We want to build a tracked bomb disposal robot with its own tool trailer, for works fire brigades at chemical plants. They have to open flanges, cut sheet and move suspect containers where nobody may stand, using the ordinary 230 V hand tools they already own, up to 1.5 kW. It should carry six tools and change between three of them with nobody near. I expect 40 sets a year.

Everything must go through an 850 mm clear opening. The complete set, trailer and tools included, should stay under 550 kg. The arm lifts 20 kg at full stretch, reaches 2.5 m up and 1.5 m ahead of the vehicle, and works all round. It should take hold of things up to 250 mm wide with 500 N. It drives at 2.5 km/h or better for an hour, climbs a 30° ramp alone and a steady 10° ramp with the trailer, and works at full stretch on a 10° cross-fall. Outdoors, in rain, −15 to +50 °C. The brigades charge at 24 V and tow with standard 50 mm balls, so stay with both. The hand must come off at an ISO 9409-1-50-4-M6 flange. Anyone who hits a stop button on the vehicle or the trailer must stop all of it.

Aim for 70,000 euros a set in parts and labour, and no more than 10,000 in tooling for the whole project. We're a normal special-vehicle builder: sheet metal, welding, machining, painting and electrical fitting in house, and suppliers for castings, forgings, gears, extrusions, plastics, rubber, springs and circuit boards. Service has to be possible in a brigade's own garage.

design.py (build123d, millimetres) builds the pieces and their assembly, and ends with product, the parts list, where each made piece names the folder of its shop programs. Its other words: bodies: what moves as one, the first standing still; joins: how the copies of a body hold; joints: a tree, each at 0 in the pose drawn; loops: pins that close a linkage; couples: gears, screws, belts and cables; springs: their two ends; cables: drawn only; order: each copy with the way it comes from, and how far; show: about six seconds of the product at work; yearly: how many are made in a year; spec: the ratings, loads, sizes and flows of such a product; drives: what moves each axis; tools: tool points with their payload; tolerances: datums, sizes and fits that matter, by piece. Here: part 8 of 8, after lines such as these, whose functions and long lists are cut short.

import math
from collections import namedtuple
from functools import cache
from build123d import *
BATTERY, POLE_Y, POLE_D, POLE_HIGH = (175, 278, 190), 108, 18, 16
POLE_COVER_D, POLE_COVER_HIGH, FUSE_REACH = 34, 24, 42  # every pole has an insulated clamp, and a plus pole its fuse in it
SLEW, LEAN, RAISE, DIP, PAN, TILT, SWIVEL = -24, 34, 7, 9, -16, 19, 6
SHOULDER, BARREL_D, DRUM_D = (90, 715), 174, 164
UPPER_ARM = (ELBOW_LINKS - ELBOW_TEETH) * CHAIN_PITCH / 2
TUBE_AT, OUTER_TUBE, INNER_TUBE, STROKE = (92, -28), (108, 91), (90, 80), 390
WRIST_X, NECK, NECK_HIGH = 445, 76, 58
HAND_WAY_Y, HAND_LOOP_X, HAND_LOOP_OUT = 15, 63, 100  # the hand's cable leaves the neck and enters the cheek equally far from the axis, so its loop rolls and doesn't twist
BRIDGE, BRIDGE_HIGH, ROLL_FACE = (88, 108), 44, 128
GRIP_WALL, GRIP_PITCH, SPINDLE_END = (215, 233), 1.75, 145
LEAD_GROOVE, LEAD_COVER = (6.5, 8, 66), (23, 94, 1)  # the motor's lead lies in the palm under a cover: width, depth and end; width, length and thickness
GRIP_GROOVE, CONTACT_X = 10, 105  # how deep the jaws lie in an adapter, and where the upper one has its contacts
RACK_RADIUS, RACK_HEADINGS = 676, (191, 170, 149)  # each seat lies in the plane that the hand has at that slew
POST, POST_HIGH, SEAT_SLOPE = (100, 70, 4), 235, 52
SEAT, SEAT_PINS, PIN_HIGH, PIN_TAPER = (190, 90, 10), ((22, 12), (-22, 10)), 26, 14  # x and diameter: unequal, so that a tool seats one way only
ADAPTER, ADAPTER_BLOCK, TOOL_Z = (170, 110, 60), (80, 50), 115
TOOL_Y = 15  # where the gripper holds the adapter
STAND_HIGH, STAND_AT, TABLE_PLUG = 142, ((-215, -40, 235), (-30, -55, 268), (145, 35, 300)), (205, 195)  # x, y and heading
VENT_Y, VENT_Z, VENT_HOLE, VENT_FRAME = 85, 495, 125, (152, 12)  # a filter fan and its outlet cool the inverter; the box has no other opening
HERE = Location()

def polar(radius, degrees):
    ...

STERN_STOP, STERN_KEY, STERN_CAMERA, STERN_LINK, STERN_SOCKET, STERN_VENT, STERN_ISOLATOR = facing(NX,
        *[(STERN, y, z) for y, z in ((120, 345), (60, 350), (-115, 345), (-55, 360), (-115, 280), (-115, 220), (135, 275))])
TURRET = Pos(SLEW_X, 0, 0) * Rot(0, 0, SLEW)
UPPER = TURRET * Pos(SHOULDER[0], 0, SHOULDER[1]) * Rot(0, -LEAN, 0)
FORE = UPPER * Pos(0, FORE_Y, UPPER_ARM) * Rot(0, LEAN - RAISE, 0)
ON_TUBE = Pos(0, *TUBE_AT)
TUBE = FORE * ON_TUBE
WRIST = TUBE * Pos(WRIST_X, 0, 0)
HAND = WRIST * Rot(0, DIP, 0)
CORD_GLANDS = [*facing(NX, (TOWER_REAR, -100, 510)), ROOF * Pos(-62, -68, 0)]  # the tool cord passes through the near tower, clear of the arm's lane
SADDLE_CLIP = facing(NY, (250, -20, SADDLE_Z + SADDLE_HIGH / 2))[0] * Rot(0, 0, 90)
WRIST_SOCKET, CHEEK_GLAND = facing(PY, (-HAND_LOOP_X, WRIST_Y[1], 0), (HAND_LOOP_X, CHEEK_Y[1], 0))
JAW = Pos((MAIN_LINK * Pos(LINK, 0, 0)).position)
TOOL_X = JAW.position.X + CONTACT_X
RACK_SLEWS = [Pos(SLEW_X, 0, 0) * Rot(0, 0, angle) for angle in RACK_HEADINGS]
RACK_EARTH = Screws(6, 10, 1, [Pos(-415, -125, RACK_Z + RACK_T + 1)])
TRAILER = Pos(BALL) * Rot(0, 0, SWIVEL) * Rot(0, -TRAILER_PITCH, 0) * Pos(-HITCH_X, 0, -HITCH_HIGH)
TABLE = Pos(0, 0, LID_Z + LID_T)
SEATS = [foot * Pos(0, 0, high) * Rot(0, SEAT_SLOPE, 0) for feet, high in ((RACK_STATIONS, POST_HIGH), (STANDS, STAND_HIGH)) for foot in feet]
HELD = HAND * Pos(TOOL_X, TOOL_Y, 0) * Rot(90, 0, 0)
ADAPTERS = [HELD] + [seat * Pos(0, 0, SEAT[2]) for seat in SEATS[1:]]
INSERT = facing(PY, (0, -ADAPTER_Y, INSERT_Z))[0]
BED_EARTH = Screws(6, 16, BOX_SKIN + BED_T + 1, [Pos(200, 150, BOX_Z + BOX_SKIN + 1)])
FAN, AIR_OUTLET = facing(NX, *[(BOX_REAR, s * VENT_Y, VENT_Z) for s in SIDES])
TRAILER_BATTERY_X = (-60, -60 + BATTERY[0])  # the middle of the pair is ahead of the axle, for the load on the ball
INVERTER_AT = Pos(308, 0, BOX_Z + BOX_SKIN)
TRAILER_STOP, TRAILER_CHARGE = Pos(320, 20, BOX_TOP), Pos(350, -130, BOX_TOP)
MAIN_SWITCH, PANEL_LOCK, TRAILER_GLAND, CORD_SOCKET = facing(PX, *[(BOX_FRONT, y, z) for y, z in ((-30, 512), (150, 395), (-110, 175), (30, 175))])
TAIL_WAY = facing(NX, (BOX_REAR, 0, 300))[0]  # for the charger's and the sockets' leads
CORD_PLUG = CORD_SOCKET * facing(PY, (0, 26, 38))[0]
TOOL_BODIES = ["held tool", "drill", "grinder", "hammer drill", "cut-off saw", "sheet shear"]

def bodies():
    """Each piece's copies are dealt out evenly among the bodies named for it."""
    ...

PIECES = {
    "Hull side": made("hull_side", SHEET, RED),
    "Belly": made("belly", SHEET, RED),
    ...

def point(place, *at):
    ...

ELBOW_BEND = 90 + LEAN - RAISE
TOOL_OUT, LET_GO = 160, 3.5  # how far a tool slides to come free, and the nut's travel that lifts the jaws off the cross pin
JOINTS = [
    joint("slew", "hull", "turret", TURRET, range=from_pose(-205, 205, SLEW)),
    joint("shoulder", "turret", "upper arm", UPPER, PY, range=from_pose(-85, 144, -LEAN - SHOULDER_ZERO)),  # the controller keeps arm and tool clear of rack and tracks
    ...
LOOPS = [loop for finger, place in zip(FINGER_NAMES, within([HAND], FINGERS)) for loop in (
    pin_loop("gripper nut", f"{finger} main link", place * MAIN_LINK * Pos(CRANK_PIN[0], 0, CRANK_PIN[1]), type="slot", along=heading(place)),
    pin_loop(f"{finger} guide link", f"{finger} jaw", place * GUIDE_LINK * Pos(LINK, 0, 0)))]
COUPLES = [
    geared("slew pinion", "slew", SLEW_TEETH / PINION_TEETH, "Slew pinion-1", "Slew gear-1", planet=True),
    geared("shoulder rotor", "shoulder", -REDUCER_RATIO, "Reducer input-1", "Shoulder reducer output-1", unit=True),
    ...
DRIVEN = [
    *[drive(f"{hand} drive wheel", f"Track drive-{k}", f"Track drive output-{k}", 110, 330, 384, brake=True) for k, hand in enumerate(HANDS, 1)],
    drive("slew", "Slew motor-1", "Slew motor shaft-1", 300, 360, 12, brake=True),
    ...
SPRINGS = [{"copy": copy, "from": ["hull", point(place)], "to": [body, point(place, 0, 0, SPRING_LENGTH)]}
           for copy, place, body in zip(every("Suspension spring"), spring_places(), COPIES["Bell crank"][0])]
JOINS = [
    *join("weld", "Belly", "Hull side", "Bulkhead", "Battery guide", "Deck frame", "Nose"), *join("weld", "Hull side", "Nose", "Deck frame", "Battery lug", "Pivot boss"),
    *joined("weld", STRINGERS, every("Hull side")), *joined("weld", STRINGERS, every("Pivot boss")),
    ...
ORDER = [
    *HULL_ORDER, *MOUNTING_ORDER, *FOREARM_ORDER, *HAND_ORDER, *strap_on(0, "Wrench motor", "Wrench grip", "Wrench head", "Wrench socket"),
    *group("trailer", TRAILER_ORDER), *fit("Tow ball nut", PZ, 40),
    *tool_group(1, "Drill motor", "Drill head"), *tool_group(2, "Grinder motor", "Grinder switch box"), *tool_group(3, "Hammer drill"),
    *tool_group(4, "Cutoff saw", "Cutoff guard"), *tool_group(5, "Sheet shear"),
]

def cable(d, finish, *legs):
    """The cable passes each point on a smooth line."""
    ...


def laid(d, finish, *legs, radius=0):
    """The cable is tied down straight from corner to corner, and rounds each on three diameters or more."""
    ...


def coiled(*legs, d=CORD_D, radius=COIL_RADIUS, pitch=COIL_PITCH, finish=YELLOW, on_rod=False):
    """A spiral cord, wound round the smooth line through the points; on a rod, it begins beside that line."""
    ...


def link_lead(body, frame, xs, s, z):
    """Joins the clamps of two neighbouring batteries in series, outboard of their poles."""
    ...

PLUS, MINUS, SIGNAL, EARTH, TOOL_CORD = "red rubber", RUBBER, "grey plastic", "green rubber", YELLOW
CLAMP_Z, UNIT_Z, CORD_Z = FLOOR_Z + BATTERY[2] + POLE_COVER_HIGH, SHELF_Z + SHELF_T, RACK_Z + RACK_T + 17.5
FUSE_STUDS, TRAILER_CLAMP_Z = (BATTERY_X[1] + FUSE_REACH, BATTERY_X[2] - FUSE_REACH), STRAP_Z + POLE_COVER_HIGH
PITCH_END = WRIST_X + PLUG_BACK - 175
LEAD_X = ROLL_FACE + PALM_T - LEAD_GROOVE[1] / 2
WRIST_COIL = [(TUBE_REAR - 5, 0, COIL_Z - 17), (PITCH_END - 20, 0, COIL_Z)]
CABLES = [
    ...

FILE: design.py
    laid(9, MINUS, ("inner tube", WRIST, point(WRIST_SOCKET, 0, 0, 42), point(WRIST_SOCKET, 0, 0, 42 + HAND_LOOP_OUT)),
         ("wrist", HAND, point(CHEEK_GLAND, 0, 0, 20 + HAND_LOOP_OUT), (HAND_LOOP_X, 29, 0)), radius=HAND_LOOP_X - 8),
    # The pitch encoder's lead stays on parts that stand still, above the bevel wheel
    laid(3, SIGNAL, ("inner tube", TUBE, WRIST_COIL[1], (PITCH_END + 8, HAND_WAY_Y + 2, -3), (PITCH_END + 110, HAND_WAY_Y, 4.6)),
         ("inner tube", WRIST, (-NECK - 2, HAND_WAY_Y, 4.6), (-56, HAND_WAY_Y - 2, -3), (-36.5, HAND_WAY_Y - 2, -3),
          *[(x, y, z) for y, angle in ((10, 155), (3, 125), (-6, 95), (-7.5, 65)) for x, z in [polar(36.8, angle)]], (22, -7.5, 22), (22, -7.5, 10))),
    cable(4, MINUS, ("wrist", HAND, (57, 0, 6), (70, 0, 0), (ROLL_FACE - 30, 0, 3))),
    laid(4, MINUS, ("gripper", HAND, (ROLL_FACE - 4, 0, 0), (LEAD_X, 0, 0), (LEAD_X, 0, LEAD_GROOVE[2]), (GRIP_WALL[0], 0, LEAD_GROOVE[2]), (258, 0, 45), (258, 0, 21))),
    # The control lead, with the stop loop and the inverter's enable
    coiled(("trailer", TRAILER, point(TRAILER_GLAND, 0, 0, 28), (490, -70, 176), (498, 50, 205), (498, 110, 262))),
    cable(7, TOOL_CORD, ("trailer", TRAILER, (498, 110, 262), (510, 60, 296), (560, -20, 298), (700, -48, 335)),
          ("hull", HERE, (-720, -58, 356), point(STERN_LINK, 0, 0, 62))),
    # The yellow cord
    cable(8, TOOL_CORD, ("trailer", TRAILER, point(CORD_PLUG, 0, 0, 48), (470, 42, 285), (505, 85, 290), (522, 128, 262))),
    coiled(("trailer", TRAILER, (522, 128, 262), (524, 66, 200), (518, -50, 168), (490, -135, 160))),
    cable(8, TOOL_CORD, ("trailer", TRAILER, (490, -135, 160), (520, -110, 215), (560, -50, 330), (690, -42, 395)),
          ("hull", HERE, (-650, -56, 434), (-560, -80, CORD_Z))),
    coiled(("hull", HERE, (-560, -80, CORD_Z), (-450, -75, CORD_Z), (-364, -85, CORD_Z), (-277, -113, CORD_Z), (-215, -60, CORD_Z - 2), (-195, 20, 445)),
           ("turret", TURRET, (-300, -100, 495), point(CORD_GLANDS[0], 0, 0, 24))),
    cable(4, EARTH, ("hull", HERE, (-364, -85, CORD_Z), (-368, -115, CORD_Z - 8), point(RACK_EARTH.seats[0], 24, 0, 2))),
    cable(8, TOOL_CORD, ("turret", TURRET, point(CORD_GLANDS[0], 0, 0, 24), point(CORD_GLANDS[0], 0, 0, -20), (-170, -125, 580), (-135, -125, 700),
                         (-70, -100, 752), (0, -72, 762), point(CORD_GLANDS[1], 0, 0, -10), point(CORD_GLANDS[1], 0, 0, 24))),
    coiled(("turret", TURRET, point(CORD_GLANDS[1], 0, 0, 24), point(CORD_GLANDS[1], 8, 4, 70)),
           ("upper arm", UPPER, (15, -50, 290), (13, -40, 375), (-24, -42, 472), (-34, -43, 630), (-38, -53, 725), (-20, -56, 758), (0, -55, 745),
            (1, -51, 716), (1, -41, UPPER_ARM - 100), (8, -44, 650), (-5, -66, 530)),
           ("forearm", FORE, (110, -72, -170), (160, -56, -50), (195, 10, 45), point(ON_TUBE * SADDLE_CLIP, 26, 0, 17.5), (300, 48, 65), (370, 48, 66))),
    cable(10, TOOL_CORD, ("forearm", FORE, (370, 48, 66), (430, 20, 56)),
          ("gripper", HAND, (60, -85, -30), (45, -80, -75), (90, -65, -105), (130, -70, -60), (111, -78, -6), (75, -75, 35), (90, -64, 97), (180, -60, 134),
           (275, -55, 124)),
          ("upper jaw", HAND * JAW, (45, -40, 22), (CONTACT_X - 8, -24, 8), (CONTACT_X, -21, -12))),
    cable(9, TOOL_CORD, ("held tool", HELD, point(INSERT), point(INSERT, 0, 0, -25)),
          ("held tool", HAND, (392, -50, -122), (290, -60, -156), (185, -60, -142), (140, -80, -70), (175, -100, -25))),
    *[cable(9, MINUS, (TOOL_BODIES[k], ADAPTERS[k], point(INSERT), point(INSERT, 0, 0, -25), (-22, -88, 65), (-36, -75, TOOL_Z - 8), (-36, -flank, TOOL_Z)))
      for k, flank in enumerate((54, 41, 56, 56, 56), 1)],
    # A spare extension lead lies coiled on the tool table, its plug in the parking socket
    cable(8, MINUS, ("trailer", TRAILER * TABLE, (TABLE_PLUG[0] - 18, TABLE_PLUG[1], 24), (110, 190, 22),
                     *[(x - 25, y + 125, 20 + 2.2 * k) for k in range(17) for x, y in [polar(66, 90 + 45 * k)]])),
    # Inside the trailer
    link_lead("trailer", TRAILER, TRAILER_BATTERY_X, 1, TRAILER_CLAMP_Z - 10),
    # From the charging socket, along the right side under the box's rim
    *[laid(5, finish, ("trailer", TRAILER, point(TRAILER_CHARGE, u, 0, -12), (350 + u, -130, 560), (290 + u, y, 560), (x, y, 560), (x, -POLE_Y, TRAILER_CLAMP_Z)))
      for finish, u, y, x in ((PLUS, -4, -222, TRAILER_BATTERY_X[1] - FUSE_REACH), (MINUS, 4, -230, TRAILER_BATTERY_X[0]))],
    cable(10, PLUS, ("trailer", TRAILER, (TRAILER_BATTERY_X[1] + FUSE_REACH, -POLE_Y, TRAILER_CLAMP_Z), (215, -90, 460), (320, -40, 505),
                     point(MAIN_SWITCH, 0, 0, -40))),
    cable(10, PLUS, ("trailer", TRAILER, point(MAIN_SWITCH, 0, 0, -40), (350, -10, 475), point(INVERTER_AT, 30, 0, 280))),
    cable(10, MINUS, ("trailer", TRAILER, (TRAILER_BATTERY_X[0], -POLE_Y, TRAILER_CLAMP_Z), (40, -70, 420), (220, -50, 450),
                      point(INVERTER_AT, -20, -50, 280))),
    cable(4, EARTH, ("trailer", TRAILER, point(BED_EARTH.seats[0], 24, 0, 2), (240, 156, 160), point(INVERTER_AT, -30, 125, 70))),
    cable(10, TOOL_CORD, ("trailer", TRAILER, point(INVERTER_AT, 60, 30, 44), point(CORD_SOCKET, 0, 0, -14))),
    cable(7, SIGNAL, ("trailer", TRAILER, point(TRAILER_GLAND, 0, 0, 28), point(TRAILER_GLAND, 0, 0, -16), (390, -95, 230), (388, -60, 420), (350, 0, 520),
                      point(TRAILER_STOP, 0, 0, -39))),
    cable(5, SIGNAL, ("trailer", TRAILER, point(TRAILER_STOP, 0, 0, -39), (325, 40, 490), point(INVERTER_AT, 20, 60, 280))),
    cable(5, SIGNAL, ("trailer", TRAILER, point(PANEL_LOCK, 0, 0, -14), (390, 130, 392), point(INVERTER_AT, 60, 100, 250))),
    *[cable(5, finish, ("trailer", TRAILER, point(TAIL_WAY, 0, y, 0), point(TAIL_WAY, 0, y, -40), (-180, -60, 380), *end)) for y, finish, end in (
        (-6, MINUS, [(-95, -100, 378), (TRAILER_BATTERY_X[0], -POLE_Y, TRAILER_CLAMP_Z)]),
        (0, PLUS, [(60, -66, 390), (TRAILER_BATTERY_X[1], FUSE_REACH - POLE_Y, TRAILER_CLAMP_Z)]))],
    laid(5, SIGNAL, ("trailer", TRAILER, point(FAN, 0, 0, -58), (INVERTER_AT.position.X - 40, -VENT_Y, VENT_Z), point(INVERTER_AT, -40, -VENT_Y, 280))),
    cable(8, TOOL_CORD, ("trailer", TRAILER, point(TAIL_WAY, 0, 7, 0), point(TAIL_WAY, 0, 7, -40), (-180, 50, 385), (200, 60, 385),
                         point(INVERTER_AT, -60, 60, 240))),
]


def over_seat(lift, back=0):
    """Holds the tool so far above the rack's empty seat, hand and forearm in line; back draws the jaws out of it."""
    shoulder = (SEATS[0].inverse() * RACK_SLEWS[0] * Pos(SHOULDER[0], 0, SHOULDER[1])).position
    bend = 180 - math.degrees(math.asin((SEAT[2] + TOOL_Y + lift - TUBE_AT[1] - shoulder.Z) / UPPER_ARM))
    pose = {"slew": RACK_HEADINGS[0] - 360 - SLEW, "shoulder": 90 + SEAT_SLOPE - bend + LEAN, "elbow": bend - ELBOW_BEND, "wrist pitch": -DIP,
            "wrist roll": -90,
            "telescope": -TOOL_X - WRIST_X - shoulder.X - polar(UPPER_ARM, bend)[0] - back, "tool change": back}
    return {name: round(value, 3) for name, value in pose.items()}


product = {
    "name": "Tracked bomb disposal robot with tool trailer",
    "yearly": 40,
    "pieces": PIECES,
    "bodies": bodies(),
    "joins": JOINS,
    "joints": JOINTS,
    "loops": LOOPS,
    "couples": COUPLES,
    "springs": SPRINGS,
    "drives": DRIVEN,
    "tools": [{"on": "Palm-1", "at": point(HELD), "payload_kg": 20}],
    "cables": CABLES,
    "order": ORDER,
    # Each pair is set true on a mandrel through its bores and screwed tight; then its dowel holes are reamed through both pieces
    "tolerances": {"together": [["Arm plate", "Upper arm"], ["Far cheek", "Turret floor"], ["Near cheek", "Turret floor"], ["Elbow housing", "Elbow axle"]]},
    "show": [
        {"move": {"right drive wheel": 360, "left drive wheel": 360, "pan": 30}, "seconds": 0.8},
        {"move": {"slew": 40, "shoulder": 70, "elbow": -60, "telescope": 200, "pan": 0}, "seconds": 1.2},
        {"move": {"telescope": 390, "wrist pitch": -15, "wrist roll": -45, "tilt": 15}, "seconds": 1},
        {"move": over_seat(150), "seconds": 1.8},
        {"move": over_seat(25), "seconds": 0.5},
        {"move": over_seat(0), "seconds": 0.3},
        {"move": {"grip": LET_GO}, "seconds": 0.3},
        {"move": over_seat(0, 110), "seconds": 0.6},
    ],
    "spec": {"grams": 550000, "volts": 24},
}
